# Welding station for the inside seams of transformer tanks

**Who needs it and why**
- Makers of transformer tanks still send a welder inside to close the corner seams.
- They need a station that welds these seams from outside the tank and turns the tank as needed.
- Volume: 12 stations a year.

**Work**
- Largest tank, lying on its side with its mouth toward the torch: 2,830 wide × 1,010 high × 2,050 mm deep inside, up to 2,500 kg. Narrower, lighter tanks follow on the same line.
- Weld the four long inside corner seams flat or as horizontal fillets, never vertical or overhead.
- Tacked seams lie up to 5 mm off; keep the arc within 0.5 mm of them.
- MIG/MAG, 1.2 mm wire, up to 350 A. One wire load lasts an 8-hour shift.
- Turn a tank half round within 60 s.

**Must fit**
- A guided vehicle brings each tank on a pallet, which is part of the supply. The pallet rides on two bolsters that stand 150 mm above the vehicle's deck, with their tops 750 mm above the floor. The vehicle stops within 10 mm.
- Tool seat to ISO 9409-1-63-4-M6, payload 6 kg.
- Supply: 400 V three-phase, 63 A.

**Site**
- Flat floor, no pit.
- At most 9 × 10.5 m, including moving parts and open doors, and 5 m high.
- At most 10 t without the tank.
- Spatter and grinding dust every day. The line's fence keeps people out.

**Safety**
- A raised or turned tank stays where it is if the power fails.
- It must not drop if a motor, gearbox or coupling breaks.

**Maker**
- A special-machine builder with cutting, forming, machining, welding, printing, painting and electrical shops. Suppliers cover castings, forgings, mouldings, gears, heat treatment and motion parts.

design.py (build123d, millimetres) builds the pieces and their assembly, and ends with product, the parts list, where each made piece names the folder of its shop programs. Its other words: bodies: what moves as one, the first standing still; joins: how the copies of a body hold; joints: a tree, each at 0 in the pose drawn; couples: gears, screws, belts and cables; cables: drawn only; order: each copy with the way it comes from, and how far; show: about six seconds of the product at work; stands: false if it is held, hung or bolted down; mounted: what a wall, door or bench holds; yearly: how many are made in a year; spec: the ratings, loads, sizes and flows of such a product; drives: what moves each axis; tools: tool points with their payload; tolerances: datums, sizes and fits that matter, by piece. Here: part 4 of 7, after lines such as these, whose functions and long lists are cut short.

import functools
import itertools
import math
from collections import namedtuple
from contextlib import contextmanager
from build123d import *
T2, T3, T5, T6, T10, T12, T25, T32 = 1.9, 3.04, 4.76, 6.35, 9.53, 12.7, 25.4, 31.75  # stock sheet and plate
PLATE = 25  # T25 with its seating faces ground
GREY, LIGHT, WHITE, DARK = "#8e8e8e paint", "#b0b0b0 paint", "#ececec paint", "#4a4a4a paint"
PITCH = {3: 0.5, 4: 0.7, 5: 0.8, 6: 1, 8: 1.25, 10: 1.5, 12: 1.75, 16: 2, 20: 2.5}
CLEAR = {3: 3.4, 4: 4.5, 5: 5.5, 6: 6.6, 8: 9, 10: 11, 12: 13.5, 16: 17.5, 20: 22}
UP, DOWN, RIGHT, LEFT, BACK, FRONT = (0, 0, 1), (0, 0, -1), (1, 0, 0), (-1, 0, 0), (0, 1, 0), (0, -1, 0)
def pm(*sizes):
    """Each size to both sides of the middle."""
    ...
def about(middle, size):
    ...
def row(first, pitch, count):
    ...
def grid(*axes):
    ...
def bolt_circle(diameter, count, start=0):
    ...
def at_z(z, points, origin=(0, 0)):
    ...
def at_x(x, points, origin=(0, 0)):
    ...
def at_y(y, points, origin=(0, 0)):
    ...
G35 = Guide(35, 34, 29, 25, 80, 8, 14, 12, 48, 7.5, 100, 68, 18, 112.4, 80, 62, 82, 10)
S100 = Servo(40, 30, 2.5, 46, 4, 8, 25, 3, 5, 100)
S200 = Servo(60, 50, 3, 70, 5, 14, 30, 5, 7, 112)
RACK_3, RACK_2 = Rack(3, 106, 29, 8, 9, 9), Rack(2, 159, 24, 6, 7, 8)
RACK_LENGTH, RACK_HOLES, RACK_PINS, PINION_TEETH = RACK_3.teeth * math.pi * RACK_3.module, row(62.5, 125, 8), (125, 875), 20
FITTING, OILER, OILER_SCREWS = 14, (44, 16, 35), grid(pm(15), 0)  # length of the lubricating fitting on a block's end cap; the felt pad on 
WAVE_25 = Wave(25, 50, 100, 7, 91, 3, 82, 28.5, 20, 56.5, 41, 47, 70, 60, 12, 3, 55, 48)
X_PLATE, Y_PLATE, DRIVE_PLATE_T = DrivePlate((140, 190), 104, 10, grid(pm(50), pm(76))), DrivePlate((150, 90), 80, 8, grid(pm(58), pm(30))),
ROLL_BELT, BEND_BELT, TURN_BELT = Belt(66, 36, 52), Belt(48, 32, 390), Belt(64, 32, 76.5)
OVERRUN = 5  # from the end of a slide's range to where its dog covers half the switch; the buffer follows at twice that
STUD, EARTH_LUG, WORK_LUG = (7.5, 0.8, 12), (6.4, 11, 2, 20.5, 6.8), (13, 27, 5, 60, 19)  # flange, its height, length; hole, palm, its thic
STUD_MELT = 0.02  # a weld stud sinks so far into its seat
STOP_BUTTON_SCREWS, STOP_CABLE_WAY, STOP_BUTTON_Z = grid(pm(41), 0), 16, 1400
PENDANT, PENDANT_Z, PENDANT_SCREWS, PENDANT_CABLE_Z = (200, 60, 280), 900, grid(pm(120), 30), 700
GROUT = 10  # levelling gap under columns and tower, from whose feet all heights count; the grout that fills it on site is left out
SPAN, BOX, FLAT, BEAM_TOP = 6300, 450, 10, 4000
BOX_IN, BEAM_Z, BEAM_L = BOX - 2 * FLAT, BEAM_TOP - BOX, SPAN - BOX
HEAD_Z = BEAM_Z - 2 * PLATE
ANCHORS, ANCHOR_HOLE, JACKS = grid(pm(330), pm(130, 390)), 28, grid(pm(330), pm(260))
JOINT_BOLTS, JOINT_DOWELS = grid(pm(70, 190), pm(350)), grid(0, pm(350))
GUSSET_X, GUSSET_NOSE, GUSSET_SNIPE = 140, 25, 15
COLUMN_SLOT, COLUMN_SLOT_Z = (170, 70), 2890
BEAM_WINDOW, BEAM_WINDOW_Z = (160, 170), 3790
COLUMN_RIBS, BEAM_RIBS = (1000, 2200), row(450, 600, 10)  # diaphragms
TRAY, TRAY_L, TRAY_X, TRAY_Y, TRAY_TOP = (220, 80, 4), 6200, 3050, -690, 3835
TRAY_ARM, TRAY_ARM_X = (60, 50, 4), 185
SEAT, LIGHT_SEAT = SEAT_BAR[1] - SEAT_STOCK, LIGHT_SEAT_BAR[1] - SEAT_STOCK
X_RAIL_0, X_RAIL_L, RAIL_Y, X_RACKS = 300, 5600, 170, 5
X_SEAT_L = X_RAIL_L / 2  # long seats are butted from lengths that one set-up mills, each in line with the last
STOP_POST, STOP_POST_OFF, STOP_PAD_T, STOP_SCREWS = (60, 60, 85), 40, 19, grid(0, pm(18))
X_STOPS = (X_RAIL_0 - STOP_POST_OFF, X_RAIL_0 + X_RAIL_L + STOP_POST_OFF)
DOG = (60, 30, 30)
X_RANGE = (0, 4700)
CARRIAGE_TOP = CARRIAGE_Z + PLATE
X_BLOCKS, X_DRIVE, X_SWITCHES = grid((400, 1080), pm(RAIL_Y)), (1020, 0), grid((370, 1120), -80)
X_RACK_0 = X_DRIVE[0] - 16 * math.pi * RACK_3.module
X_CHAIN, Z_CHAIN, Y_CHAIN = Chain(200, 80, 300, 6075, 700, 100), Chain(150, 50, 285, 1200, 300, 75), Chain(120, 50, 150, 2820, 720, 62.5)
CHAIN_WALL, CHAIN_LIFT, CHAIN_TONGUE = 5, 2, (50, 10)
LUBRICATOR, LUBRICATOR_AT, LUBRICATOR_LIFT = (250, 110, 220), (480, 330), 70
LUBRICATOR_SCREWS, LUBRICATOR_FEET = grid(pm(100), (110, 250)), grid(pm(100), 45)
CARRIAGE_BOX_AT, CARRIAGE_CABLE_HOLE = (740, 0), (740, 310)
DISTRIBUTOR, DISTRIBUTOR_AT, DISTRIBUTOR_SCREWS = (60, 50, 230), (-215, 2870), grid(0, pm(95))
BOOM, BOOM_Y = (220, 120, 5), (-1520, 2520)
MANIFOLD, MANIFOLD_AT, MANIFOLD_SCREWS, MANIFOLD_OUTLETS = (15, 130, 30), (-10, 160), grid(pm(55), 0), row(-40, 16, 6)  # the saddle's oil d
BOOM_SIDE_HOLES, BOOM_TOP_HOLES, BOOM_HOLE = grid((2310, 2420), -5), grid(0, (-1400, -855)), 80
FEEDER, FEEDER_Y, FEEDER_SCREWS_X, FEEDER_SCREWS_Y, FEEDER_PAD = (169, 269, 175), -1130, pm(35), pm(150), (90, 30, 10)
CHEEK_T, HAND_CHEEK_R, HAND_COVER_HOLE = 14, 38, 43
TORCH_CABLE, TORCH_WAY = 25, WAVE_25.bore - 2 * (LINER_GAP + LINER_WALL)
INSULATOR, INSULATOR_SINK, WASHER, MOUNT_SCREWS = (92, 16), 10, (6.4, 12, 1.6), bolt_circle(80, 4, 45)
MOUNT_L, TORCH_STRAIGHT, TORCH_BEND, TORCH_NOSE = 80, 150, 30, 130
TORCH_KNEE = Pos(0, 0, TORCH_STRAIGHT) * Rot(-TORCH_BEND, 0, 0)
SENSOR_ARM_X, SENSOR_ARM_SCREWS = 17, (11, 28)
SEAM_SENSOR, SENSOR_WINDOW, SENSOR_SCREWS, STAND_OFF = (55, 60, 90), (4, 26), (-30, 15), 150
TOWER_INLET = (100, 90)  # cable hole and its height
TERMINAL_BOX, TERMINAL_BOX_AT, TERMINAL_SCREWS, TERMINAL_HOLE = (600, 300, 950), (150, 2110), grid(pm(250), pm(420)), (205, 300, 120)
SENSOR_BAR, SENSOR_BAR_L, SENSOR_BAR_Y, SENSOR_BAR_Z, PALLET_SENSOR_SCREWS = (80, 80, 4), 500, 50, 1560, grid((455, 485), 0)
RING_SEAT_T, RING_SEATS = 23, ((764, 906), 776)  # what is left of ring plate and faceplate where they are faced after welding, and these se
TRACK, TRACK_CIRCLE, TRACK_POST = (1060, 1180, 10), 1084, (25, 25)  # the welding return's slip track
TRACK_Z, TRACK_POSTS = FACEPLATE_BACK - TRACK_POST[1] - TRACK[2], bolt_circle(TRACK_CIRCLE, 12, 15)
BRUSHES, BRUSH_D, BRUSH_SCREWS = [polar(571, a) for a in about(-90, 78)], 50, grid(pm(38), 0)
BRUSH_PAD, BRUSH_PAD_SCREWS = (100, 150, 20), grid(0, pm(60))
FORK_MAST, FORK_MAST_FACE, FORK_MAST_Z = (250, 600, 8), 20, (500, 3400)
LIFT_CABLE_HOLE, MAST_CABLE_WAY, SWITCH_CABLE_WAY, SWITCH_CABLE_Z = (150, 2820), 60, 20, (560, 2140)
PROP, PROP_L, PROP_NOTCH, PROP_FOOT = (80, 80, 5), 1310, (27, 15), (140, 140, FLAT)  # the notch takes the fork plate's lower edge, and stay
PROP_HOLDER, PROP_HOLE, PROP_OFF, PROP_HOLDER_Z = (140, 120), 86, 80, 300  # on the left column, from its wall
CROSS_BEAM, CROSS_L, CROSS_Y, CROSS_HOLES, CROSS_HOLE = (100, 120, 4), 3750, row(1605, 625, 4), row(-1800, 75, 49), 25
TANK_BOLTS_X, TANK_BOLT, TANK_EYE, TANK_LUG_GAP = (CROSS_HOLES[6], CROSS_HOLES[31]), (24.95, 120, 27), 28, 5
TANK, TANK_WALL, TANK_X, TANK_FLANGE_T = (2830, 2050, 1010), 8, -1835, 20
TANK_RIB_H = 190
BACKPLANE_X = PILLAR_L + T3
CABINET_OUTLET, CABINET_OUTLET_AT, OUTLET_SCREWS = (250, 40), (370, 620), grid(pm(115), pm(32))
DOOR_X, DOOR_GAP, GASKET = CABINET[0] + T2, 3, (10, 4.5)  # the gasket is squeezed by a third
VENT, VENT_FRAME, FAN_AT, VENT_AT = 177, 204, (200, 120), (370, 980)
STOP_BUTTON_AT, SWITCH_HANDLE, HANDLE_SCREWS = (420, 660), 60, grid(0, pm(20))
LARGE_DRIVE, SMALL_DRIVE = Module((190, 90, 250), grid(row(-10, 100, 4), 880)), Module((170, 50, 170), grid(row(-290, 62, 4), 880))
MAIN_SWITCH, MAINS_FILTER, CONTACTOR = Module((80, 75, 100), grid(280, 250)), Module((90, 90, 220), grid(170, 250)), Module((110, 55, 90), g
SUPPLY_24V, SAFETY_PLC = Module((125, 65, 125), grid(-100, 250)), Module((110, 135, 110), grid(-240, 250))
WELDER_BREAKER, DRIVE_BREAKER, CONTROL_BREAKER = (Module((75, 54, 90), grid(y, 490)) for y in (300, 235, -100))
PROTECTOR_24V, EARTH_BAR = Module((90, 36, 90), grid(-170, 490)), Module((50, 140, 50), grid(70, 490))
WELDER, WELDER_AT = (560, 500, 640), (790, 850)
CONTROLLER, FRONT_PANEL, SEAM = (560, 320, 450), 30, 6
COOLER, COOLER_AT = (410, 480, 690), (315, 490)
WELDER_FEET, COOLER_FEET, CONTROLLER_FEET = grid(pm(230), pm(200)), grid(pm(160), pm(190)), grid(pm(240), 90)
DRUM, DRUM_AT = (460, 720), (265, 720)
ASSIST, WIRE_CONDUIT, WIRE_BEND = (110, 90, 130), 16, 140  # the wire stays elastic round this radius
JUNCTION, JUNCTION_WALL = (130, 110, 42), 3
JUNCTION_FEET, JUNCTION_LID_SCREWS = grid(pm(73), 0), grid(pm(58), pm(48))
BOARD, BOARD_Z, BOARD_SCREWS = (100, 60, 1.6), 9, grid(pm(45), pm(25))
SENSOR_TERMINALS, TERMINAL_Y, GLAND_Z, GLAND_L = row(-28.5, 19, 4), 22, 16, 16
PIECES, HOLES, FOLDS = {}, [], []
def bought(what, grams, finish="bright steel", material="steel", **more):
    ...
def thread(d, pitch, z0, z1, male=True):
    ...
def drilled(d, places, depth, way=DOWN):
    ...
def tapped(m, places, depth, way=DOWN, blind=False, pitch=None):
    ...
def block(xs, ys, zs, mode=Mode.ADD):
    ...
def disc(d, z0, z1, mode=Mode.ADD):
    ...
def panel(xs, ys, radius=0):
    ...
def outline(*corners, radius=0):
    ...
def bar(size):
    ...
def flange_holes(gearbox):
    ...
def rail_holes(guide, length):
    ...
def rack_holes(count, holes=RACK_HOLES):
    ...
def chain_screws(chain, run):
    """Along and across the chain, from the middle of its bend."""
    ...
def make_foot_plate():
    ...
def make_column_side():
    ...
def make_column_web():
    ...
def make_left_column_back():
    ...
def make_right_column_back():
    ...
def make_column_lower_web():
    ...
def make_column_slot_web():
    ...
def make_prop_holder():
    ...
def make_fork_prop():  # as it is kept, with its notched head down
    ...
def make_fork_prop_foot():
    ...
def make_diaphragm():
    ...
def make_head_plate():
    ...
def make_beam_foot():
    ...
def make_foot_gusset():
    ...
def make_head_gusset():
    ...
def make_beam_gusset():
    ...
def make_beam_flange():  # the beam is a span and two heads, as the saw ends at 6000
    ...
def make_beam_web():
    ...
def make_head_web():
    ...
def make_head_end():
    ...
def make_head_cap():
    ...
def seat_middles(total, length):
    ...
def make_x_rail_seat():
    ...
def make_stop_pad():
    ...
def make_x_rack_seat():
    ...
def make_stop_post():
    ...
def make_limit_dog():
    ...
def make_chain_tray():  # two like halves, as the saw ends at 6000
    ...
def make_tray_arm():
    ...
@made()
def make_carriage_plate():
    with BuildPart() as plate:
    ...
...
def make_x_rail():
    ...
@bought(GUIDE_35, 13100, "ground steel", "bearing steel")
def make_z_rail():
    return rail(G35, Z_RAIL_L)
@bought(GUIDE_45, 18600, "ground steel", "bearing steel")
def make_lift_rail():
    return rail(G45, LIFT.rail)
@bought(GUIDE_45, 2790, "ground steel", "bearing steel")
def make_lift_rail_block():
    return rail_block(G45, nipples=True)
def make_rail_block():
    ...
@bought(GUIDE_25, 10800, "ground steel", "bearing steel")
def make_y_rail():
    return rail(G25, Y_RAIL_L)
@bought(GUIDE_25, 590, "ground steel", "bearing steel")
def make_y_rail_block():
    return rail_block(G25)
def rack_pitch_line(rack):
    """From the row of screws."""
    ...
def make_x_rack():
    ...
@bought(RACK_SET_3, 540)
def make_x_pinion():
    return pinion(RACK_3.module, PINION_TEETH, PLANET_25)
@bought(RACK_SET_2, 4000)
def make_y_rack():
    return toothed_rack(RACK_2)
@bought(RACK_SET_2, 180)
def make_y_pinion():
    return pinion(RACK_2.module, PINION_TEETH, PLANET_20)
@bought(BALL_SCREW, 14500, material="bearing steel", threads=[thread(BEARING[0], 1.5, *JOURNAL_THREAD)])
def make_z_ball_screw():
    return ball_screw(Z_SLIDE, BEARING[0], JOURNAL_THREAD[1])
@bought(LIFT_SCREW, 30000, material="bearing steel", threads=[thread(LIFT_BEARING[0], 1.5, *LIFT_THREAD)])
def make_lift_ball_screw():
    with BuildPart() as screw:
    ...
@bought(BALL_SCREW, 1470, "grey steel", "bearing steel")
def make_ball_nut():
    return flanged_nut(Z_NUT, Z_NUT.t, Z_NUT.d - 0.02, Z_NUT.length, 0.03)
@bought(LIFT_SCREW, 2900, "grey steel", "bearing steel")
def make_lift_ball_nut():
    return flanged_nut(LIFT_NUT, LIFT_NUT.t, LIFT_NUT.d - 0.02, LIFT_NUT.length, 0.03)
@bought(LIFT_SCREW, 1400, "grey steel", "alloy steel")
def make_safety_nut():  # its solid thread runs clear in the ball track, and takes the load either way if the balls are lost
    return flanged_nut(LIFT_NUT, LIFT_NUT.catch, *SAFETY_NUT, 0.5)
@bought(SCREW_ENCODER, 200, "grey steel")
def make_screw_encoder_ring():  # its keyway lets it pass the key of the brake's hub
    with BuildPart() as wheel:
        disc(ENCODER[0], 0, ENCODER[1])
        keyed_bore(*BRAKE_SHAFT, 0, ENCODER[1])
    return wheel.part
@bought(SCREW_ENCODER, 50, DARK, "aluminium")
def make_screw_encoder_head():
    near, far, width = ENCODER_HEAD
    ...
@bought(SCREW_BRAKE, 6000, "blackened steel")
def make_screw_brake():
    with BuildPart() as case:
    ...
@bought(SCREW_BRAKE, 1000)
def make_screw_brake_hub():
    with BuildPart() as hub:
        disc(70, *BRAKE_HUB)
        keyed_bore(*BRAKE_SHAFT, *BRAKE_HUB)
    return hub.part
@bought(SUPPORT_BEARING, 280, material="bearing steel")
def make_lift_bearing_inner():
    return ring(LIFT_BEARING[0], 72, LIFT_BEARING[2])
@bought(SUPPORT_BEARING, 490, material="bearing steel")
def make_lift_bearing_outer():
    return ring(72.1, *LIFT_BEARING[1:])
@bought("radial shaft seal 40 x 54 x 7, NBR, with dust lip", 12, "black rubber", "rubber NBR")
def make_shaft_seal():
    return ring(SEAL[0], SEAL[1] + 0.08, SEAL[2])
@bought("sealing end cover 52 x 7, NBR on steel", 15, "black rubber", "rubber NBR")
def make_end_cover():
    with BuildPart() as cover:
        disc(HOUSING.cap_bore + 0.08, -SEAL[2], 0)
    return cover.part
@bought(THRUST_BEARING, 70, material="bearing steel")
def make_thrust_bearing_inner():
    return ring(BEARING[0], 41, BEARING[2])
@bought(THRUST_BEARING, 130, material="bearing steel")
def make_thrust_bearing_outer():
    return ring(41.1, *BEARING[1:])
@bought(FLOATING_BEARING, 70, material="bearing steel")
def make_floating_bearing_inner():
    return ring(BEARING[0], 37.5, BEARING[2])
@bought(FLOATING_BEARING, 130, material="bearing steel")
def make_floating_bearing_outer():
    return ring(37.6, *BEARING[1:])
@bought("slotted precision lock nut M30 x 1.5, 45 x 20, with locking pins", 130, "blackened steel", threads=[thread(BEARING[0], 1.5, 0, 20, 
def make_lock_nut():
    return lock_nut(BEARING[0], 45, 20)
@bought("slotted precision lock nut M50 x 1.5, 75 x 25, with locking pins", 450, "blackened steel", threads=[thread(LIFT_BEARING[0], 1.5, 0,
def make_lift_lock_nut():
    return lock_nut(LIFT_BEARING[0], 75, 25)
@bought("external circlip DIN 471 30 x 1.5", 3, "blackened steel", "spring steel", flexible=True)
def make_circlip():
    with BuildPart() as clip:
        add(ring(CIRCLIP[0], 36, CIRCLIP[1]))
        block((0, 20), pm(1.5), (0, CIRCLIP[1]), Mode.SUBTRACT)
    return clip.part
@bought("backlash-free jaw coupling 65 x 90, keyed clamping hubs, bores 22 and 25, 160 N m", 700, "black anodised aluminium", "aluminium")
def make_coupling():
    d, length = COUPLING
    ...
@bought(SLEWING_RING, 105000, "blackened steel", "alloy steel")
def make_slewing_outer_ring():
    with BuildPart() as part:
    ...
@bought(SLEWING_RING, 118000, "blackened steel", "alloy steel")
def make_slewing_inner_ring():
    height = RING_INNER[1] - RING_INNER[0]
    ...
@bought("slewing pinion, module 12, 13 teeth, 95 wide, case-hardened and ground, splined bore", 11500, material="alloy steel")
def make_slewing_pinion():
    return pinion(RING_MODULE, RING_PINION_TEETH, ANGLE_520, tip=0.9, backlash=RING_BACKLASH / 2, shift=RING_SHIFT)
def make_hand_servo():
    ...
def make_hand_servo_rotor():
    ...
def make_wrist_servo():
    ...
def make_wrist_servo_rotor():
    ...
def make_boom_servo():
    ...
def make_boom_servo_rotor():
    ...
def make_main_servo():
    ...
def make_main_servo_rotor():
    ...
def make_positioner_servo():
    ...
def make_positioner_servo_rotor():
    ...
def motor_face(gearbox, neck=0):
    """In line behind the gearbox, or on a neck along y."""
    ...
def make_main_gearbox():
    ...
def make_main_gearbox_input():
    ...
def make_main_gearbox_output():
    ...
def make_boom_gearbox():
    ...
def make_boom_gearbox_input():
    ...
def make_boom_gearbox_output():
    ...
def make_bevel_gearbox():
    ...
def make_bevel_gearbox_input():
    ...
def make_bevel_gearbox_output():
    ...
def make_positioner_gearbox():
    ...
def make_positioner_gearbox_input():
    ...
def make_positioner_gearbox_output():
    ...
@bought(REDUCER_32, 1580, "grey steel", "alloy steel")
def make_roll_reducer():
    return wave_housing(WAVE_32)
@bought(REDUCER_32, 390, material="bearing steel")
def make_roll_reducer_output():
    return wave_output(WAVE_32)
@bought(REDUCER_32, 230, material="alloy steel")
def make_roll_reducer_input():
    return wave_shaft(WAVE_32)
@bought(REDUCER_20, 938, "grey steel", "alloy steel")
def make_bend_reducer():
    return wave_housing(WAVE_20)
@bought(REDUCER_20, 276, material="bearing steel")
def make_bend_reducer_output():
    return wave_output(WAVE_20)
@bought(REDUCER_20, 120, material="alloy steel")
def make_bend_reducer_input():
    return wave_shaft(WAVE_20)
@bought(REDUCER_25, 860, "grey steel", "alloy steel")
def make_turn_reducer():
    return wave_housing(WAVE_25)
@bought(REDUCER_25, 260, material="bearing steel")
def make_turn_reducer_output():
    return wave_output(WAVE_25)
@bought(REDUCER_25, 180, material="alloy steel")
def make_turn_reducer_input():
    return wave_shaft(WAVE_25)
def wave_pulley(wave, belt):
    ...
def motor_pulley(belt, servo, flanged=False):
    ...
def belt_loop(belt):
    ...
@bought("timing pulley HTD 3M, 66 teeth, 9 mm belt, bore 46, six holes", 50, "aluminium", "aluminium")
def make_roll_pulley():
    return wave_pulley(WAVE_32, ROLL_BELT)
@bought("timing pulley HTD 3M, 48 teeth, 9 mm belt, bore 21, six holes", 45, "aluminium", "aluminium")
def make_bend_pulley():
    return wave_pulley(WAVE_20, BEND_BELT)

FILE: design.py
@bought("timing pulley HTD 3M, 64 teeth, 9 mm belt, bore 41, six holes", 55, "aluminium", "aluminium")
def make_turn_pulley():
    return wave_pulley(WAVE_25, TURN_BELT)


@bought("timing pulley HTD 3M, 32 teeth, 9 mm belt, bore 14, keyway", 22, "aluminium", "aluminium")
def make_wrist_motor_pulley():
    return motor_pulley(BEND_BELT, S200, flanged=True)


@bought("timing pulley HTD 3M, 36 teeth, 9 mm belt, no flanges, bore 14, keyway", 26, "aluminium", "aluminium")
def make_roll_motor_pulley():
    return motor_pulley(ROLL_BELT, S200)


@bought("timing pulley HTD 3M, 32 teeth, 9 mm belt, no flanges, bore 8, keyway", 22, "aluminium", "aluminium")
def make_hand_motor_pulley():
    return motor_pulley(TURN_BELT, S100)


@bought("timing belt HTD 3M, 9 wide, endless, 261 long", 6, "black rubber", "rubber")
def make_roll_belt():
    return belt_loop(ROLL_BELT)


@bought("timing belt HTD 3M, 9 wide, endless, 900 long", 20, "black rubber", "rubber")
def make_bend_belt():
    return belt_loop(BEND_BELT)


@bought("timing belt HTD 3M, 9 wide, endless, 300 long", 7, "black rubber", "rubber")
def make_turn_belt():
    return belt_loop(TURN_BELT)


# ================================================================ bought: cable chains, welding gear and electrics
def cable_chain(chain):
    """Closed links round a bend at the origin; both runs go along x, the first below the second."""
    r, bend = chain.radius, math.pi * chain.radius
    length = chain.first + bend + chain.second
    count = round(length / chain.pitch)

    def band(height):
        with BuildSketch(Plane.XZ) as sketch:
            Circle(r + height / 2)
            Circle(r - height / 2, mode=Mode.SUBTRACT)
            add(panel((0, 2 * r), pm(2 * r)), mode=Mode.SUBTRACT)
            add(panel((0, chain.first), about(-r, height)))
            add(panel((0, chain.second), about(r, height)))
        return sketch.sketch

    def link_place(along):
        turned = min(max(along - chain.first, 0), bend)
        return Rot(0, math.degrees(turned / r), 0) * Pos(chain.first + turned - along, 0, -r)

    with BuildPart() as links:
        extrude(band(chain.height - 8), amount=chain.width / 2 - 2, both=True)
        with Locations(*[link_place(along) for along in row(length / count / 2, length / count, count)]):
            Box(0.8 * length / count, chain.width, chain.height)
        extrude(band(chain.height - 16), amount=chain.width / 2 - CHAIN_WALL, both=True, mode=Mode.SUBTRACT)
        face = r + chain.height / 2 + CHAIN_LIFT
        for run, side, way in ((chain.first, -1, UP), (chain.second, 1, DOWN)):  # end brackets
            block((run - 20, run + CHAIN_TONGUE[0]), about(0, chain.width), (side * face, side * (face - CHAIN_TONGUE[1])))
            drilled(CLEAR[6], at_z(side * face, chain_screws(chain, run)), CHAIN_TONGUE[1], way)
    return links.part


@bought("closed cable chain 200 x 80, R300, with end brackets", 27000, "#b4b4b4 plastic", "PA6-GF30")
def make_x_cable_chain():
    return cable_chain(X_CHAIN)


@bought("closed cable chain 150 x 50, R285, with end brackets", 4800, "#8c8c8c plastic", "PA6-GF30")
def make_z_cable_chain():
    return cable_chain(Z_CHAIN)


@bought("closed cable chain 120 x 50, R150, with end brackets", 7400, "#b4b4b4 plastic", "PA6-GF30")
def make_y_cable_chain():
    return cable_chain(Y_CHAIN)


TORCH = "water-cooled robot MIG torch 500 A with collision mount and insulated sensor seat"


@bought(TORCH, 650, LIGHT, "aluminium")
def make_collision_mount():
    with BuildPart() as mount:
        disc(INSULATOR[0], 0, 8)
        disc(58, 0, 55)
        disc(42, 0, MOUNT_L)
        for z in row(58, 7, 3):  # bellows
            disc(48, z, z + 4)
        disc(TORCH_WAY - 3, 0, 12, Mode.SUBTRACT)  # socket of the torch cable
        drilled(CLEAR[5], at_z(8, MOUNT_SCREWS), 8)
    return mount.part


@bought(TORCH, 700, "#707070 steel", "copper")
def make_torch():
    with BuildPart() as torch:
        with BuildLine() as neck:
            FilletPolyline((0, 0, 0), TORCH_KNEE.position, (TORCH_KNEE * Pos(0, 0, 50)).position, radius=90)
        with BuildSketch():
            Circle(10)
        sweep(path=neck.line)
        disc(32, 0, 37)
        block((0, SENSOR_ARM_X), pm(14), (2, 37))
        with Locations(TORCH_KNEE):
            disc(27, 40, TORCH_NOSE - 35)  # gas nozzle
            with Locations((0, 0, TORCH_NOSE - 25)):
                Cone(13.5, 9, 20)
            disc(1.2, 40, TORCH_NOSE)  # wire
        tapped(5, grid(SENSOR_ARM_X, 0, SENSOR_ARM_SCREWS), 12, LEFT, blind=True)
    return torch.part


@bought("laser seam sensor 24 V 6 W, stand-off 150, field 50 wide", 450, DARK, "aluminium")
def make_seam_sensor():
    with BuildPart() as sensor:
        block((0, SEAM_SENSOR[0]), about(0, SEAM_SENSOR[1]), about(0, SEAM_SENSOR[2]))
        fillet(sensor.edges().filter_by(Axis.Z), 6)
        block(SENSOR_WINDOW, pm(20), about(SEAM_SENSOR[2] / 2, 4), Mode.SUBTRACT)  # window
        tapped(5, grid(0, 0, SENSOR_SCREWS), 12, RIGHT, blind=True)
    return sensor.part

@bought("four-roll robot wire feeder, 50 V 100 W, with gas valve, on an insulating foot", 3600, GREY, "PA6-GF30")
def make_wire_feeder():
    width, length, height = FEEDER
    with BuildPart() as feeder:
        extrude(Plane.YZ * outline((-length / 2, 8), (length / 2, 8), (length / 2, 0.6 * height), (0, height), (-length / 2, height), radius=15), amount=width / 2 - 10, both=True)
        with Locations(Plane((0, -60, 0.6 * height), z_dir=RIGHT)):  # motor and roll cover
            disc(90, -width / 2, width / 2)
        block(pm(48), pm(length / 2 + 28), (0, 8))
        drilled(CLEAR[6], grid(FEEDER_SCREWS_X, FEEDER_SCREWS_Y, 8), 8)
    return feeder.part


@bought("automatic oil lubricator 4 l, 24 V 30 W", 4500, "#c8c8c8 plastic", "aluminium")
def make_lubricator():
    width, depth, height = LUBRICATOR
    top = LUBRICATOR_LIFT + height
    with BuildPart() as pump:
        extrude(Pos(0, 0, LUBRICATOR_LIFT) * panel(about(0, width), (-depth, 0), 12), amount=height)
        for x, d in ((-80, 55), (60, 70)):  # filler cap and pump motor
            with Locations((x, -depth / 2)):
                disc(d, top, top + d)
        tapped(6, at_y(0, LUBRICATOR_SCREWS), 12, FRONT, blind=True)
    return pump.part


@bought("metering oil distributor, six outlets", 900, WHITE, "aluminium")
def make_oil_distributor():
    width, depth, height = DISTRIBUTOR
    with BuildPart() as manifold:
        block(about(0, width), (-8, 0), about(0, height))
        block(about(0, width), (-depth, 0), about(0, height - 65))
        drilled(CLEAR[6], at_y(0, DISTRIBUTOR_SCREWS), 8, FRONT)
    return manifold.part


@bought("small metering oil distributor, six outlets", 220, "aluminium", "aluminium")
def make_saddle_distributor():
    with BuildPart() as manifold:
        block((0, MANIFOLD[0]), about(0, MANIFOLD[1]), about(0, MANIFOLD[2]))
        drilled(CLEAR[5], at_x(0, MANIFOLD_SCREWS), MANIFOLD[0], RIGHT)
    return manifold.part


@bought("rack oiler: felt pad in a holder, for a 4 mm oil line", 50, "aluminium", "aluminium")
def make_rack_oiler():
    with BuildPart() as oiler:
        add(bar((OILER[0], OILER[1] - 1, OILER[2])))
        tapped(5, at_z(0, OILER_SCREWS), 12, UP, blind=True)
    return oiler.part


JUNCTION_BOX = "die-cast junction box 130 x 110 x 45, IP65, with five cable glands"


@bought(JUNCTION_BOX, 380, GREY, "aluminium")
def make_junction_box():
    length, width, height = JUNCTION
    with BuildPart() as box:
        extrude(panel(about(0, length), about(0, width), 6), amount=height)
        with BuildSketch(Plane.XY.offset(JUNCTION_WALL)):
            Rectangle(length - 2 * JUNCTION_WALL, width - 26)
            Rectangle(length - 26, width - 2 * JUNCTION_WALL)
        extrude(amount=height, mode=Mode.SUBTRACT)
        block(about(0, length + 30), pm(10), (0, JUNCTION_WALL))
        with Locations(*BOARD_SCREWS):
            disc(7, 0, BOARD_Z)
        for x, y, bore in [(x, width / 2, 4.4) for x in SENSOR_TERMINALS] + [(0, -width / 2, 8.4)]:
            with Locations(Plane((x, y, GLAND_Z), z_dir=(0, y, 0))):
                disc(bore + 10, 0, GLAND_L)
                disc(bore, -JUNCTION_WALL, GLAND_L, Mode.SUBTRACT)
        drilled(CLEAR[5], at_z(JUNCTION_WALL, JUNCTION_FEET), JUNCTION_WALL)
        tapped(3, at_z(BOARD_Z, BOARD_SCREWS), 6)
        tapped(4, at_z(height, JUNCTION_LID_SCREWS), 10, blind=True)
    return box.part


@bought("clear lid of the junction box, with its seal", 50, "clear", "PC")
def make_junction_lid():
    with BuildPart() as lid:
        extrude(panel(about(0, JUNCTION[0]), about(0, JUNCTION[1]), 6), amount=JUNCTION_WALL)
        drilled(CLEAR[4], at_z(JUNCTION_WALL, JUNCTION_LID_SCREWS), JUNCTION_WALL)
    return lid.part


@bought("welding return brush 400 A, copper-graphite in a sprung holder", 1400, "copper", "brass")
def make_return_brush():
    tip = BRUSH_PAD[2] + RING_SEAT_T + TRACK_Z
    with BuildPart() as brush:
        block(pm(47), pm(30), (-8, 0))
        disc(BRUSH_D, 0, tip - 15)
        disc(36, 0, tip)
        disc(22, -25, 0)  # terminal
        drilled(CLEAR[6], at_z(0, BRUSH_SCREWS), 8)
    return brush.part


@bought("busbar stand-off insulator 25 x 25, brass inserts M8, stud at one end", 35, "red plastic", "PBT-GF30 V0", threads=[thread(8, 1.25, TRACK_POST[1], TRACK_POST[1] + 16)])
def make_track_insulator():
    with BuildPart() as post:
        hexagon(TRACK_POST[0], 0, TRACK_POST[1])
        disc(8, 0, TRACK_POST[1] + 16)
        tapped(8, [(0, 0, 0)], 17, UP)
    return post.part


@bought("optical pallet sensor 24 V 2 W, with bracket", 600, WHITE, "aluminium")
def make_pallet_sensor():
    with BuildPart() as sensor:
        extrude(Plane.YZ.offset(5) * panel((-6, 100), pm(65), 35), amount=60)
        block((-60, 10), (-6, 0), pm(25))
        drilled(CLEAR[6], at_y(0, PALLET_SENSOR_SCREWS, (-SENSOR_BAR_L, 0)), 6, FRONT)
    return sensor.part


@bought("sheet-steel terminal enclosure 600 x 950 x 300 with terminal rail", 38000, GREY)
def make_terminal_box():
    width, depth, height = TERMINAL_BOX
    with BuildPart() as box:
        block(about(0, width), (0, depth), about(0, height))
        block(about(0, width - 4), (2, depth - 2), about(0, height - 4), Mode.SUBTRACT)
        block(about(0, width - 30), (depth, depth + 15), about(0, height - 30))  # door
        block(about(0, width - 100), (0, 110), (0, 60))  # terminals
        with Locations(*[Plane(p, z_dir=BACK) for p in at_y(0, TERMINAL_SCREWS)]):
            disc(18, 0, 15)
        tapped(8, at_y(0, TERMINAL_SCREWS), 15, BACK)
        drilled(TERMINAL_HOLE[2], at_y(0, [TERMINAL_HOLE[:2]]), 2, BACK)
    return box.part


def cabinet_module(module):
    depth, width, height = module.size
    with BuildPart() as unit:
        block((0, depth - 10), about(0, width), about(0, height))
        block((0, depth), about(0, width - 16), about(0, height - 30))  # plugs and terminals
        block((0, 4), about(0, width), about(0, height + 32))
        drilled(CLEAR[4], at_x(0, module_screws(module)), 4, RIGHT)
    return unit.part


@bought("servo drive 400 V 3 kW, 12 A, 28 A peak, with safe torque off, brake output and braking resistor", 2700, "black plastic", "aluminium")
def make_large_servo_drive():
    return cabinet_module(LARGE_DRIVE)


@bought("servo drive 400 V 750 W, 3 A, 9 A peak, with safe torque off, brake output and braking resistor", 1200, "black plastic", "aluminium")
def make_small_servo_drive():
    return cabinet_module(SMALL_DRIVE)


@bought("main switch and circuit breaker 400 V 63 A, three poles, with shaft for a door handle", 500, "white plastic", "PBT-GF30 V0")
def make_main_switch():
    with BuildPart() as switch:
        add(cabinet_module(MAIN_SWITCH))
        with Locations(Plane.YZ):
            disc(8, 0, DOOR_X + DOOR_GAP + T2 + 10 - BACKPLANE_X)
    return switch.part


@bought("door-coupling rotary handle, IP65, lockable; it holds the door shut while the switch is on", 100, "white plastic", "PBT-GF30 V0")
def make_switch_handle():
    with BuildPart() as handle:
        disc(SWITCH_HANDLE, 0, 15)
        block(pm(6), about(0, SWITCH_HANDLE - 4), (0, 40))
        disc(10, 0, 11, Mode.SUBTRACT)
        tapped(4, at_z(0, HANDLE_SCREWS), 10, UP, blind=True)
    return handle.part


@bought("mains filter 400 V 36 A", 1800, "aluminium", "aluminium")
def make_mains_filter():
    return cabinet_module(MAINS_FILTER)


@bought("safety contactor 400 V 32 A, coil 24 V", 550, "grey plastic", "PBT-GF30 V0")
def make_contactor():
    return cabinet_module(CONTACTOR)


@bought("power supply 400 V to 24 V 20 A", 1300, "aluminium", "aluminium")
def make_control_supply():
    return cabinet_module(SUPPLY_24V)


@bought("safety controller 24 V with input and output modules", 700, "yellow plastic", "PC-ABS V0")
def make_safety_controller():
    return cabinet_module(SAFETY_PLC)


@bought("circuit breaker 400 V 40 A, three poles", 370, "white plastic", "PBT-GF30 V0")
def make_welder_breaker():
    return cabinet_module(WELDER_BREAKER)


@bought("circuit breaker 400 V 32 A, three poles", 370, "white plastic", "PBT-GF30 V0")
def make_drive_breaker():
    return cabinet_module(DRIVE_BREAKER)


@bought("circuit breaker 400 V 6 A, three poles", 370, "white plastic", "PBT-GF30 V0")
def make_control_breaker():
    return cabinet_module(CONTROL_BREAKER)


@bought("electronic fuse 24 V, four channels of 1 to 10 A", 130, "grey plastic", "PC-ABS V0")
def make_control_fuse():
    return cabinet_module(PROTECTOR_24V)


@bought("earth terminal bar, ten ways", 250, "brass", "brass")
def make_earth_bar():
    return cabinet_module(EARTH_BAR)


def air_filter(depth):
    """Louvres outside on z, the mat and the fan behind the sheet."""
    with BuildPart() as unit:
        extrude(panel(about(0, VENT_FRAME), about(0, VENT_FRAME), 6), amount=8)
        extrude(panel(about(0, VENT - 0.4), about(0, VENT - 0.4), 3), amount=-24)
        block(about(0, VENT + 1), pm(15), (-T2 - 3, -T2))  # catches
        disc(150, -depth, 0)
        with Locations(*grid(0, row(-72, 16, 10), 8)):
            Box(VENT - 15, 9, 12, mode=Mode.SUBTRACT)
    return unit.part


@bought("snap-in filter fan 24 V 12 W, 105 m3/h, IP54", 800, "light grey plastic", "PC-ABS V0")
def make_filter_fan():
    return air_filter(90)


@bought("snap-in outlet filter, IP54", 300, "light grey plastic", "PC-ABS V0")
def make_outlet_filter():
    return air_filter(24)


def edge_guard(opening, t):
    """Lines an opening in a wall that lies from z = 0 to -t."""
    with BuildPart() as guard:
        extrude(opening(0), amount=-t)
        extrude(opening(4), amount=2)
        extrude(Pos(0, 0, -t) * opening(4), amount=-2)
        extrude(opening(-2), amount=t + 2, both=True, mode=Mode.SUBTRACT)
    return guard.part


def grommet(d, t):
    return edge_guard(lambda more: Face(Wire.make_circle(d / 2 + more)), t)


def edge_strip(size, radius, t):
    return edge_guard(lambda more: panel(pm(size[0] / 2 + more), pm(size[1] / 2 + more), radius + more), t)


@bought("rubber edge strip for 10 mm plate, 455 long", 25, "black rubber", "rubber")
def make_slot_edging():
    return edge_strip(COLUMN_SLOT, 15, T10)


@bought("rubber edge strip for 10 mm plate, 640 long", 35, "black rubber", "rubber")
def make_window_edging():
    return edge_strip(BEAM_WINDOW, 12, T10)


@bought("rubber grommet for an 80 mm hole, 5 mm panel", 12, "black rubber", "rubber")
def make_boom_grommet():
    return grommet(BOOM_HOLE, BOOM[2])


@bought("rubber grommet for a 100 mm hole, 10 mm panel", 18, "black rubber", "rubber")
def make_tower_grommet():
    return grommet(TOWER_INLET[0], T10)


@bought("rubber grommet for a 120 mm hole, 5 mm panel", 18, "black rubber", "rubber")
def make_panel_grommet():
    return grommet(TERMINAL_HOLE[2], T3 + 2)


@bought("rubber grommet for a 60 mm hole, 8 mm panel", 10, "black rubber", "rubber")
def make_mast_grommet():
    return grommet(MAST_CABLE_WAY, FORK_MAST[2])


@bought("rubber grommet for a 20 mm hole, 8 mm panel", 3, "black rubber", "rubber")
def make_small_grommet():
    return grommet(SWITCH_CABLE_WAY, FORK_MAST[2])


@bought("rubber grommet for a 20 mm hole, 10 mm panel", 3, "black rubber", "rubber")
def make_column_grommet():
    return grommet(SWITCH_CABLE_WAY, FLAT)


@bought("sealing plug for a cable gland, 4.5 mm", 1, "grey plastic", "LDPE")
def make_gland_plug():
    with BuildPart() as plug:
        disc(4.48, -14, 0)
        disc(8, 0, 3)
    return plug.part


@bought("cable gland plate 270 x 80 with clamping strain relief", 200, "grey plastic", "PA6")
def make_gland_plate():
    with BuildPart() as plate:
        extrude(Plane.XZ * panel(about(0, CABINET_OUTLET[0] + 20), pm(40), 5), amount=-12)
        block(about(0, CABINET_OUTLET[0]), (0, 12), pm(11.2), Mode.SUBTRACT)
        drilled(CLEAR[4], at_y(0, OUTLET_SCREWS), 12, BACK)
    return plate.part


@bought("rubber grommet, bore 35, for a 43 hole in 3 mm sheet", 7, "grey rubber", "rubber")
def make_hand_grommet():
    with BuildPart() as part:
        disc(HAND_COVER_HOLE + 6, -2, T3 + 2)
        fillet(part.edges().filter_by(GeomType.CIRCLE), 1.5)
        disc(HAND_COVER_HOLE + 7, 0, T3, Mode.SUBTRACT)
        disc(HAND_COVER_HOLE, 0, T3)
        Hole(TORCH_WAY / 2)
    return part.part


@bought("emergency stop button 40, two NC contacts, in a box with fixing lugs", 180, "red plastic", "PC")
def make_stop_button():
    with BuildPart() as button:
        extrude(panel(pm(34), pm(34), 6), amount=52)
        disc(24, 52, 70)
        disc(40, 70, 84)
        fillet(button.edges().group_by(Axis.Z)[-1], 6)
        block(pm(48), pm(8), (0, 4))
        drilled(CLEAR[4], at_z(4, STOP_BUTTON_SCREWS), 4)
    return button.part


@bought("teach pendant 24 V 10 W with emergency stop and enabling switch, on a 12 m lead", 1200, "dark grey plastic", "PC-ABS V0")
def make_pendant():
    width, depth, height = PENDANT
    with BuildPart() as pendant:
        extrude(panel(about(0, width), (0, depth), 10), amount=height)
        block(pm(75), about(depth, 3), (100, 215), Mode.SUBTRACT)  # screen
        with Locations(Plane((60, depth, height - 32), z_dir=BACK)):
            disc(32, 0, 22)
    return pendant.part


@bought("wall pocket of the teach pendant", 600, GREY)
def make_pendant_pocket():
    width, depth, _ = PENDANT
    with BuildPart() as pocket:
        block(about(0, width + 6), (0, depth + 6), (-2, 90))
        block(about(0, width + 64), (0, 2), (15, 45))
        block(about(0, width + 2), (2, depth + 4), (0, 90), Mode.SUBTRACT)
        block(pm(10), (20, depth + 6), (-2, 90), Mode.SUBTRACT)  # for the lead
        drilled(CLEAR[6], at_y(0, PENDANT_SCREWS), 2, BACK)
    return pocket.part


@bought("MIG/MAG welding power source 400 V, 400 A, with fieldbus card and two 50 V wire feed drivers", 62000, LIGHT)
def make_welding_source():
    width, depth, height = WELDER
    with BuildPart() as welder:
        extrude(Pos(0, 0, 60) * panel(about(0, width), about(0, depth), 15), amount=height - 60)
        with Locations(*WELDER_FEET):
            disc(60, 0, 60)
        block((-140, 40), about(-depth / 2, 60), (110, 240), Mode.SUBTRACT)  # socket bay
        block((-140, 20), about(-depth / 2, 8), (270, 330), Mode.SUBTRACT)  # display
        for x, z in ((165, 405), (-245, 480), (-245, 190)):  # knob, and two capped sockets
            with Locations(Plane((x, -depth / 2, z), z_dir=FRONT)):
                disc(40, 0, 20)
        block(about(-210, SEAM), about(-depth / 2, SEAM), (60, height), Mode.SUBTRACT)  # seams of the front panel
        for x in pm(width / 2):
            block(about(x, SEAM), about(FRONT_PANEL - depth / 2, SEAM), (60, height), Mode.SUBTRACT)
        for z in row(420, 22, 7):  # louvres
            block(about(width / 2, 10), (80, 220), (z, z + 12), Mode.SUBTRACT)
        tapped(8, at_z(0, WELDER_FEET), 16, UP, blind=True)
        tapped(8, at_z(height, CONTROLLER_FEET), 16, blind=True)
    return welder.part


@bought("eight-axis motion controller, 24 V, in its case", 24000, LIGHT)
def make_motion_controller():
    (width, depth, height), front = CONTROLLER, -WELDER[1] / 2
    with BuildPart() as case:
        extrude(panel(about(0, width), (front, front + depth), 10), amount=height)
        block(about(0, width - 40), (front - 8, front), (20, height - 30))  # door
        block(about(0, width - 40), about(front - 8, SEAM), about(180, SEAM), Mode.SUBTRACT)  # seams of its flap, and of the front panel
        for x in pm(width / 2):
            block(about(x, SEAM), about(front + FRONT_PANEL, SEAM), (0, height), Mode.SUBTRACT)
        extrude(Pos(0, 0, height) * panel(about(0, width + 6), (front - 3, front + depth + 3), 13), amount=-22)  # lid
        block((-220, -110), (front - 14, front), (220, 330))
        with Locations(Plane((-165, front, 275), z_dir=FRONT)):  # rotary switch
            disc(70, 0, 40)
        block(about(0, width - 40), (front + depth, front + depth + 40), (0, 3))
        drilled(CLEAR[8], at_z(3, CONTROLLER_FEET), 3)
    return case.part


@bought("torch water cooler 400 V, 1.5 kW, with flow switch", 28000, WHITE)
def make_torch_cooler():
    width, depth, height = COOLER
    with BuildPart() as cooler:
        extrude(Plane.YZ * outline((-depth / 2, 30), (depth / 2, 30), (depth / 2, height), (0, height), (-depth / 2, 310), radius=25), amount=width / 2, both=True)
        with Locations(*COOLER_FEET):
            disc(44, 0, 30)
        with Locations((0, depth / 4)):  # filler
            disc(110, height, height + 40)
        for z in row(80, 30, 6):  # grille
            block(pm(150), about(-depth / 2, 10), (z, z + 14), Mode.SUBTRACT)
        tapped(8, at_z(0, COOLER_FEET), 16, UP, blind=True)
    return cooler.part


@bought("drum of welding wire 1.2 mm, 100 kg, with hood", 108000, GREY, "card")
def make_wire_drum():
    r, height = DRUM[0] / 2, DRUM[1]
    with BuildPart() as drum:
        revolve(Plane.XZ * outline((0, 0), (r, 0), (r, 25), (r - 5, 25), (r - 5, height - 125), (r, height - 125), (r, height - 100), (25, height), (0, height)))
        tapped(20, [(0, 0, height)], 45, blind=True)  # the hood's outlet
    return drum.part


@bought("wire assist drive for a drum's hood, 50 V 60 W, pushes a steady 40 N", 1900, GREY, "aluminium", threads=[thread(20, PITCH[20], 0, -40)])
def make_wire_assist_drive():
    width, depth, height = ASSIST
    with BuildPart() as assist:
        extrude(panel(about(0, width), about(0, depth), 12), amount=height)
        disc(20, -40, 0)
    return assist.part


@bought("transformer tank, tacked: the workpiece", 1400000, GREY, prop=True)
def make_tank():
    (width, depth, height), wall = (size + 2 * TANK_WALL for size in TANK), TANK_WALL
    with BuildPart() as tank:
        block((0, width), (0, depth - wall), (0, height))
        block((-55, width + 55), (-TANK_FLANGE_T, 0), (-115, height + 150))  # rim
        block((0, width), (1075, 1090), (height, height + TANK_RIB_H))  # stiffeners
        block((470, width), (1090, 1590), (height, height + TANK_RIB_H))
        block((470, width - wall), (1090, 1590 - wall), (height, height + TANK_RIB_H - wall), Mode.SUBTRACT)
        block((400, 2400), (1590, 1605), (height, height + 250))
        block((width, width + 130), (1500, 1515), (0, height))
        extrude(Plane.YZ.offset(1500) * outline((0, height), (520, height), (520, height + 150), (0, height + 140)), amount=15)
        for z in (350, 880):  # jacking pads
            block((width, width + 70), (1800, 1920), about(z, 50))
        with Locations((70, 650)):  # valve flange
            disc(80, height, height + 70)
            disc(130, height + 70, height + 110)
        block((-150, 0), (0, 20), (-110, 30))  # lifting ear
        block((-45, 0), (0, 20), (-110, 0), Mode.SUBTRACT)
        eyes, lug = [(x - TANK_X, -CROSS_BEAM[1] / 2) for x in TANK_BOLTS_X], CROSS_Y[-1] - CROSS_Y[0] + CROSS_BEAM[0]
        for x, z in eyes:  # haulage lugs
            block(about(x, 90), (lug + TANK_LUG_GAP, lug + TANK_FLANGE_T), (z - 35, 0))
        drilled(TANK_EYE, at_y(-TANK_FLANGE_T, eyes) + at_y(lug, eyes), TANK_FLANGE_T, BACK)
        block((wall, width - wall), (-TANK_FLANGE_T, depth - 2 * wall), (wall, height - wall), Mode.SUBTRACT)
    return tank.part


# ================================================================ where each copy goes, in the order of assembly
PLACES, BODIES, JOINS, JOINTS, COUPLES, DRIVES, MOUNTED = {}, {"frame": []}, [], [], [], [], []
BENCHES = [[]]  # the steps of the station, and of each group that is being built aside
HERE, LEVELLED = Location(), Pos(0, 0, GROUT)


def frame(origin, x=RIGHT, z=UP):
    return Plane(origin, x_dir=x, z_dir=z).location


def pointing(origin, way):
    return Plane(origin, z_dir=way).location


def spot(place, point=(0, 0, 0)):
    return [round(v, 3) for v in (LEVELLED * place * Pos(*point)).position]


def heading(place, way=UP):
    return [round(v, 6) for v in (place * Pos(*way)).position - place.position]


def copy(name, place, body):
    PLACES.setdefault(name, []).append(LEVELLED * place)
    BODIES.setdefault(body, []).append(f"{name}-{len(PLACES[name])}")
    return BODIES[body][-1]

class Fitter:
    """Puts pieces on one body, with places and ways given in one frame."""

    def __init__(self, body, place=HERE):
        self.body, self.place = body, place

    def at(self, place):
        return Fitter(self.body, self.place * place)

    def on(self, body):
        return Fitter(body, self.place)

    def step(self, names, way, travel=100):
        if isinstance(way, str):
            move = {"in_place": way}
        elif isinstance(way, list):
            move = {"path": [heading(self.place, leg) for leg in way]}
        else:
            move = {"from": heading(self.place, way), "travel": travel}
        BENCHES[-1].append({"put": names, **move})
        return names

    def many(self, make, places, way=UP, travel=100, **joins):
        names = [copy(make.name, self.place * (p if isinstance(p, Location) else Pos(*p)), self.body) for p in places]
        JOINS.extend([name, other, kind] for kind, others in joins.items() for name in names for other in others)
        return self.step(names, way, travel)

    def put(self, make, place=HERE, way=UP, travel=100, **joins):
        return self.many(make, [place], way, travel, **joins)[0]

    def unit(self, parts, way=UP, travel=100):
        """The parts (piece, place, body) of one bought unit."""
        return self.step([copy(make.name, self.place * place, body) for make, place, body in parts], way, travel)

    def screws(self, m, length, heads, way=UP, kind="Screw", then=()):
        """Socket screws are class 12.9, hexagon bolts 8.8; all but those of covers, terminals, jacks and clamps are set with medium threadlocker."""
        name = f"{kind} M{m}x{length}"
        PIECES[name] = {"bought": f"{'ISO4017' if kind == 'Bolt' else 'ISO4762'} M{m}x{length}"}
        names, travel = [copy(name, self.place * pointing(head, way), self.body) for head in heads], length + 30
        return self.step(names, [tuple(Vector(way) * travel), *then] if then else way, travel)

    def dowels(self, make, points, way, into):
        return self.many(make, [pointing(p, way) for p in points], way, 60, press=[into])

    @contextmanager
    def group(self, name, way=UP, travel=300):
        BENCHES.append([])
        yield
        steps = BENCHES.pop()
        BENCHES[-1].append({"group": name, "steps": steps})
        self.step(["@" + name], way, travel)

    def joint(self, name, moves, kind="hinge", axis=UP, at=(0, 0, 0), **more):
        JOINTS.append({"name": name, "type": kind, "on": self.body, "moves": moves, "at": spot(self.place, at), "axis": heading(self.place, axis), **more})


def couple(follows, drive, ratio, *between):
    """Within a bought gearbox, reducer, ball screw or rack set."""
    COUPLES.append({"follows": follows, "drive": drive, "ratio": ratio, "between": between, "unit": True})


# Rated and peak load at the joint (N or N m) and speed (mm or degrees a second): motor x ratio x efficiency, or the limit of gearing and bearings.
# Each drive's current limit is set to its peak.
RATINGS = {"X": (4500, 7500, 333), "Z": (10000, 25000, 166), "Y": (2000, 4000, 300), "W1": (50, 150, 120), "W2": (40, 82, 120), "W3": (16, 34, 180),
           "P1": (32000, 42000, 4.5), "P2": (50000, 60000, 20), "pallet lock": (1000, 2000, 10)}


def drive(axis, case, rotor, rating=None):
    DRIVES.append({"joint": axis, "by": [case, rotor], **dict(zip(("rated", "peak", "speed"), rating or RATINGS[axis])), "brake": True})


MAIN_SERVO, BOOM_SERVO = (make_main_servo, make_main_servo_rotor), (make_boom_servo, make_boom_servo_rotor)
WRIST_SERVO, HAND_SERVO = (make_wrist_servo, make_wrist_servo_rotor), (make_hand_servo, make_hand_servo_rotor)
POSITIONER_SERVO = (make_positioner_servo, make_positioner_servo_rotor)
MAIN_GEARBOX = (make_main_gearbox, make_main_gearbox_input, make_main_gearbox_output)
BOOM_GEARBOX = (make_boom_gearbox, make_boom_gearbox_input, make_boom_gearbox_output)
BEVEL_GEARBOX = (make_bevel_gearbox, make_bevel_gearbox_input, make_bevel_gearbox_output)
POSITIONER_GEARBOX = (make_positioner_gearbox, make_positioner_gearbox_input, make_positioner_gearbox_output)


def stock_length(least):
    return next(length for length in (10, 12, 16, 20, 25, 30, 35, 40, 45, 50, 90, 100) if length >= least)


def fit_gearbox(f, axis, gearbox, parts, neck=0, key_angle=0):
    face, rotor, output = motor_face(gearbox, neck), axis + " rotor", axis + " output"
    _, hub, shaft = f.unit(zip(parts, (HERE, face, Rot(0, 0, key_angle)), (f.body, rotor, output)), travel=gearbox.length + 300)
    f.joint(output, output)
    f.at(face).joint(rotor, rotor)
    couple(rotor, output, gearbox.ratio, hub, shaft)


def fit_servo(f, axis, servo, motor):
    drive(axis, *f.unit(zip(motor, (HERE, HERE), (f.body, axis + " rotor"))))
    f.screws(servo.screw, stock_length(servo.flange + 1.5 * servo.screw), at_z(servo.flange, bolt_circle(servo.circle, 4, 45)))


def fit_geared_servo(f, axis, gearbox, parts, motor, wall, neck=0):
    """A gearbox in its pilot bore, screwed through the wall from the far side, and its servo."""
    fit_gearbox(f, axis, gearbox, parts, neck)
    f.screws(gearbox.screw, stock_length(wall + 1.2 * gearbox.screw), at_z(-wall, flange_holes(gearbox)), DOWN)
    fit_servo(f.at(motor_face(gearbox, neck)), axis, gearbox.servo, motor)


def fit_pinion(f, axis, gearbox, make, washer, m):
    f, end = f.on(axis + " output"), -gearbox.shoulder - gearbox.hub - 3
    name = f.put(make, (0, 0, -gearbox.shoulder), DOWN)
    f.put(washer, (0, 0, end), DOWN)
    f.screws(m, stock_length(3.5 + 1.5 * m), [(0, 0, end)], DOWN)
    return name


def fit_rack_drive(f, axis, plate, make_plate, gearbox, parts, motor, *pinion_parts):
    """Built on the bench, and set into its rack from outside."""
    with f.group(axis + " drive", UP, 100):
        f.put(make_plate, (0, 0, -DRIVE_PLATE_T))
        fit_geared_servo(f, axis, gearbox, parts, motor, DRIVE_PLATE_T)
        gear = fit_pinion(f, axis, gearbox, *pinion_parts)
    f.screws(plate.screw, stock_length(DRIVE_PLATE_T + 1.5 * plate.screw), at_z(0, plate.screws))
    return gear


def fit_switches(f, places, way, seat):
    """Each is screwed in to its gap and locked; seat is from its tip to the back of what holds it."""
    f.many(make_limit_switch, places, way)
    f.many(make_switch_nut, [place * Pos(0, 0, seat) for place in places], way)


def fit_earth_stud(f, on, sheet=0):
    """Welded on, or clinched through thin sheet; it is masked for painting."""
    if sheet:
        f.put(make_clinch_stud, (0, 0, -sheet), DOWN, 30, press=[on])
    else:
        f.put(make_earth_stud, (0, 0, -STUD_MELT), travel=30, weld=[on])
    seat = 0 if sheet else STUD[1] - STUD_MELT
    f.put(make_earth_lug, (0, 0, seat), travel=30)
    f.put(make_nut, (0, 0, seat + EARTH_LUG[2]), travel=30)


def fit_earth_screw(f):
    f.put(make_earth_lug, travel=30)
    f.screws(6, 12, [(0, 0, EARTH_LUG[2])])


def fit_clinch_nuts(f, points, way, into, make=make_small_clinch_nut):
    f.many(make, [pointing(p, way) for p in points], way, 20, press=[into])


def weld_hinges(hinges, make_fixed, make_wing, door, body, angle=0):
    for f in hinges:
        _, wing = f.unit([(make_fixed, HERE, f.body), (make_wing, Rot(0, 0, angle), body)], tuple(heading(Rot(0, 0, angle), FRONT)))
        JOINS.append([wing, door, "weld"])


def hang(hinges, hinge, body, undone, swing):
    for f in hinges:
        f.screws(hinge.screw, stock_length(hinge.t + hinge.crank + hinge.screw), at_y(hinge.d / 2 - hinge.t, hinge.screws), FRONT)
    hinges[0].joint(body, body, axis=DOWN, range=[0, swing], after=undone, holds_by="hand")


def fit_stop_button(f):
    f.put(make_stop_button)
    f.screws(4, 10, at_z(4, STOP_BUTTON_SCREWS))


def fit_jacks(f, places, t):
    f.many(make_large_nut, at_z(t, places))
    f.screws(20, 70, at_z(70 - GROUT, places), kind="Bolt")


def fit_rail(f, make, guide, length):
    grip = guide.height - guide.sink
    f.put(make)
    f.screws(guide.screw, 30 if guide is G35 else stock_length(grip + guide.screw), grid(rail_holes(guide, length), 0, grip))


def fit_racks(f, make, rack, count, seats):
    names = [f.put(make, (x, 0, 0)) for x in row(0, RACK_LENGTH, count)]
    f.screws(rack.screw, stock_length(rack.size - rack.sink + 1.3 * rack.screw), grid(rack_holes(count), 0, rack.size - rack.sink))
    for x, seat in zip(row(0, RACK_LENGTH, count), seats):
        f.dowels(make_rack_dowel, at_z(-10, grid(RACK_PINS, 0), (x, 0)), UP, seat)
    return names


def fit_oiler(f):
    f.put(make_rack_oiler)
    f.screws(5, 35, at_z(-PLATE, OILER_SCREWS), DOWN)


def fit_junction_box(f, spare=()):
    box = f.put(make_junction_box)
    for x in spare:
        f.put(make_gland_plug, pointing((x, JUNCTION[1] / 2 + GLAND_L, GLAND_Z), BACK), BACK, 30, press=[box])
    f.screws(5, 12, at_z(JUNCTION_WALL, JUNCTION_FEET))
    f.put(make_sensor_board, (0, 0, BOARD_Z))
    f.screws(3, 6, at_z(BOARD_Z + BOARD[2], BOARD_SCREWS))
    f.put(make_junction_lid, (0, 0, JUNCTION[2]))
    f.screws(4, 10, at_z(JUNCTION[2] + JUNCTION_WALL, JUNCTION_LID_SCREWS))


def fit_chain(f, make, chain, second_body, way, thin_wall=0, nut_way=DOWN):
    face = chain.radius + chain.height / 2 + CHAIN_LIFT
    name = f.put(make, HERE, way, 400)
    f.screws(6, 20 if thin_wall else 16, at_z(CHAIN_TONGUE[1] - face, chain_screws(chain, chain.first)))
    if thin_wall:
        f.many(make_nut, [pointing(p, DOWN) for p in at_z(-face - thin_wall, chain_screws(chain, chain.first))], nut_way)
    f.on(second_body).screws(6, 16, at_z(face - CHAIN_TONGUE[1], chain_screws(chain, chain.second)), DOWN)
    return name


def weld_gussets(f, make, z, way, plate, walls):
    for side, wall in zip((-1, 1), walls):
        f.many(make, [frame((x, side * BOX / 2, z), (0, side, 0), way) for x in pm(GUSSET_X)], (0, side, 0), 300, weld=[plate, wall])


WALL, CUT_WALL = (BOX - FLAT) / 2, (BOX - T10) / 2  # to the middle of a box's wall; all seams are MAG fillet or butt welds


def build_column(name, x, slotted):
    f = Fitter("frame", Pos(x, 0, 0))
    with f.group(name):
        foot = f.put(make_foot_plate)
        back = f.put(make_right_column_back if slotted else make_left_column_back, (0, WALL, T32), weld=[foot])
        ribs = f.many(make_diaphragm, grid(0, 0, COLUMN_RIBS), FRONT, weld=[back])
        sides = [f.put(make_column_side, (side * WALL, 0, T32), (side, 0, 0), 300, weld=[foot, back, *ribs]) for side in (-1, 1)]
        low = high = f.put(make_column_lower_web if slotted else make_column_web, (0, -WALL, T32), FRONT, 300, weld=[foot, *sides])
        if slotted:
            high = f.put(make_column_slot_web, (0, -CUT_WALL, HEAD_Z), FRONT, 300, weld=[low, *sides])
        head = f.put(make_head_plate, (0, 0, HEAD_Z), weld=[high, back, *sides])
        weld_gussets(f, make_foot_gusset, T32, UP, foot, (low, back))
        weld_gussets(f, make_head_gusset, HEAD_Z, DOWN, head, (high, back))
        f.dowels(make_dowel, at_z(HEAD_Z + 3, JOINT_DOWELS), UP, head)
        if slotted:
            f.put(make_slot_edging, frame((0, -BOX / 2, COLUMN_SLOT_Z), RIGHT, FRONT), FRONT, snap=[high])
            fit_earth_stud(Fitter("frame", COLUMN_STUD), low)
            f.put(make_column_grommet, pointing((0, BOX / 2, PENDANT_CABLE_Z), BACK), BACK, snap=[back])
        else:
            f.put(make_prop_holder, frame((-BOX / 2, 0, PROP_HOLDER_Z), LEFT), LEFT, weld=sides[:1])
    fit_jacks(f, JACKS, T32)
    MOUNTED.extend([foot, *f.many(make_column_anchor_bolt, at_z(0, ANCHORS))])
    fit_stop_button(f.at(frame((0, BOX / 2, STOP_BUTTON_Z), RIGHT, BACK)))
    if slotted:
        pocket = f.put(make_pendant_pocket, (0, BOX / 2, PENDANT_Z), BACK)
        f.screws(6, 10, at_y(BOX / 2 + 2, PENDANT_SCREWS, (0, PENDANT_Z)), BACK)
        f.put(make_pendant, (0, BOX / 2 + 3, PENDANT_Z), [(0, 0, 95), (0, 300, 0)], rests=[pocket])
    else:
        with f.group("fork prop", UP, 400):
            prop = f.put(make_fork_prop, (-BOX / 2 - PROP_OFF, 0, T32), rests=[foot])
            f.put(make_fork_prop_foot, (-BOX / 2 - PROP_OFF, 0, T32 + PROP_L), weld=[prop])


X_RACK_Y = X_DRIVE[1] + RACK_3.module * PINION_TEETH / 2 + rack_pitch_line(RACK_3)
X_RACK_LINE = frame((X_RACK_0 + X_RACKS * RACK_LENGTH, X_RACK_Y, BEAM_TOP), LEFT)


def build_beam():
    f = Fitter("frame")
    with f.group("beam"):
        bottom = f.put(make_beam_flange, (SPAN / 2, 0, BEAM_Z))
        ribs = f.many(make_diaphragm, [frame((x, 0, BEAM_Z + BOX / 2), BACK, RIGHT) for x in BEAM_RIBS], weld=[bottom])
        webs = [f.put(make_beam_web, (SPAN / 2, side * WALL, BEAM_Z + FLAT), (0, side, 0), weld=[bottom, *ribs]) for side in (-1, 1)]
        top = f.put(make_beam_flange, (SPAN / 2, 0, BEAM_TOP - FLAT), weld=webs)
        arms = []
        for x, out in ((0, -1), (SPAN, 1)):
            head = f.at(Pos(x, 0, 0))
            walls = [head.put(make_head_web, (0, side * CUT_WALL, BEAM_Z), (out, 0, 0), weld=[web]) for side, web in zip((-1, 1), webs)]
            end = head.put(make_head_end, (out * CUT_WALL, 0, BEAM_Z), (out, 0, 0), weld=walls)
            foot = head.put(make_beam_foot, (0, 0, BEAM_Z - PLATE), DOWN, weld=[*walls, end])
            head.put(make_head_cap, (0, 0, BEAM_TOP - T10), weld=[*walls, end, top])
            weld_gussets(head, make_beam_gusset, BEAM_Z, UP, foot, walls)
            arms.append(head.put(make_tray_arm, (-out * TRAY_ARM_X, TRAY_Y + TRAY[0] / 2, TRAY_TOP - TRAY[1] / 2), FRONT, 300, weld=walls[:1]))
        f.put(make_window_edging, frame((SPAN, -BOX / 2, BEAM_WINDOW_Z), RIGHT, FRONT), FRONT, snap=walls[:1])
        joint = (TRAY_X, TRAY_Y, TRAY_TOP - TRAY[1] / 2)
        half = f.put(make_chain_tray, frame(joint, LEFT), FRONT, weld=arms[:1])
        f.put(make_chain_tray, joint, FRONT, 300, weld=[arms[1], half])
        for x in seat_middles(X_RAIL_L, X_SEAT_L):
            f.many(make_x_rail_seat, grid(X_RAIL_0 + x, pm(RAIL_Y), BEAM_TOP), weld=[top])
        f.many(make_stop_pad, grid(X_STOPS, pm(RAIL_Y), BEAM_TOP), weld=[top])
        rack_seats = [f.put(make_x_rack_seat, X_RACK_LINE * Pos(x, 0), weld=[top]) for x in seat_middles(X_RACKS * RACK_LENGTH, RACK_LENGTH)]
        f.many(make_limit_dog, [(x + end + side * (DOG[0] / 2 + OVERRUN), y, BEAM_TOP) for (x, y), end, side in zip(X_SWITCHES, X_RANGE, (-1, 1))], weld=[top])
    for x, side in grid((0, SPAN), (-1, 1)):
        f.screws(20, 50, at_z(BEAM_Z, [p for p in JOINT_BOLTS if side * p[1] > 0], (x, 0)), kind="Bolt", then=[(0, side * 600, 0)])
    for y in pm(RAIL_Y):
        fit_rail(f.at(Pos(X_RAIL_0, y, BEAM_TOP + SEAT)), make_x_rail, G35, X_RAIL_L)
    racks = fit_racks(f.at(X_RACK_LINE * Pos(0, 0, SEAT)), make_x_rack, RACK_3, X_RACKS, rack_seats)
    for pair, inward in ((X_BLOCKS[2:], LEFT), (X_BLOCKS[:2], RIGHT)):
        f.on("carriage").many(make_rail_block, [frame(p, inward) for p in at_z(BEAM_TOP + SEAT, pair)], LEFT, 1500)
    for x, inward in zip(X_STOPS, (RIGHT, LEFT)):
        for y in pm(RAIL_Y):
            post = f.at(frame((x, y, BEAM_TOP + STOP_PAD_T), inward))
            post.put(make_stop_post)
            post.screws(10, 100, at_z(STOP_POST[2], STOP_SCREWS))
            post.put(make_buffer, pointing((STOP_POST[0] / 2, 0, G35.top + PLATE / 2), RIGHT), [(15, 0, 0), (0, 0, 100)])
    return racks[-1]


X_DRIVE_PLACE = Pos(*X_DRIVE, CARRIAGE_TOP + DRIVE_PLATE_T)
CARRIAGE_BOX = Pos(*CARRIAGE_BOX_AT, CARRIAGE_TOP)
CARRIAGE_STUD = frame((600, -110, CARRIAGE_TOP), FRONT)  # earth
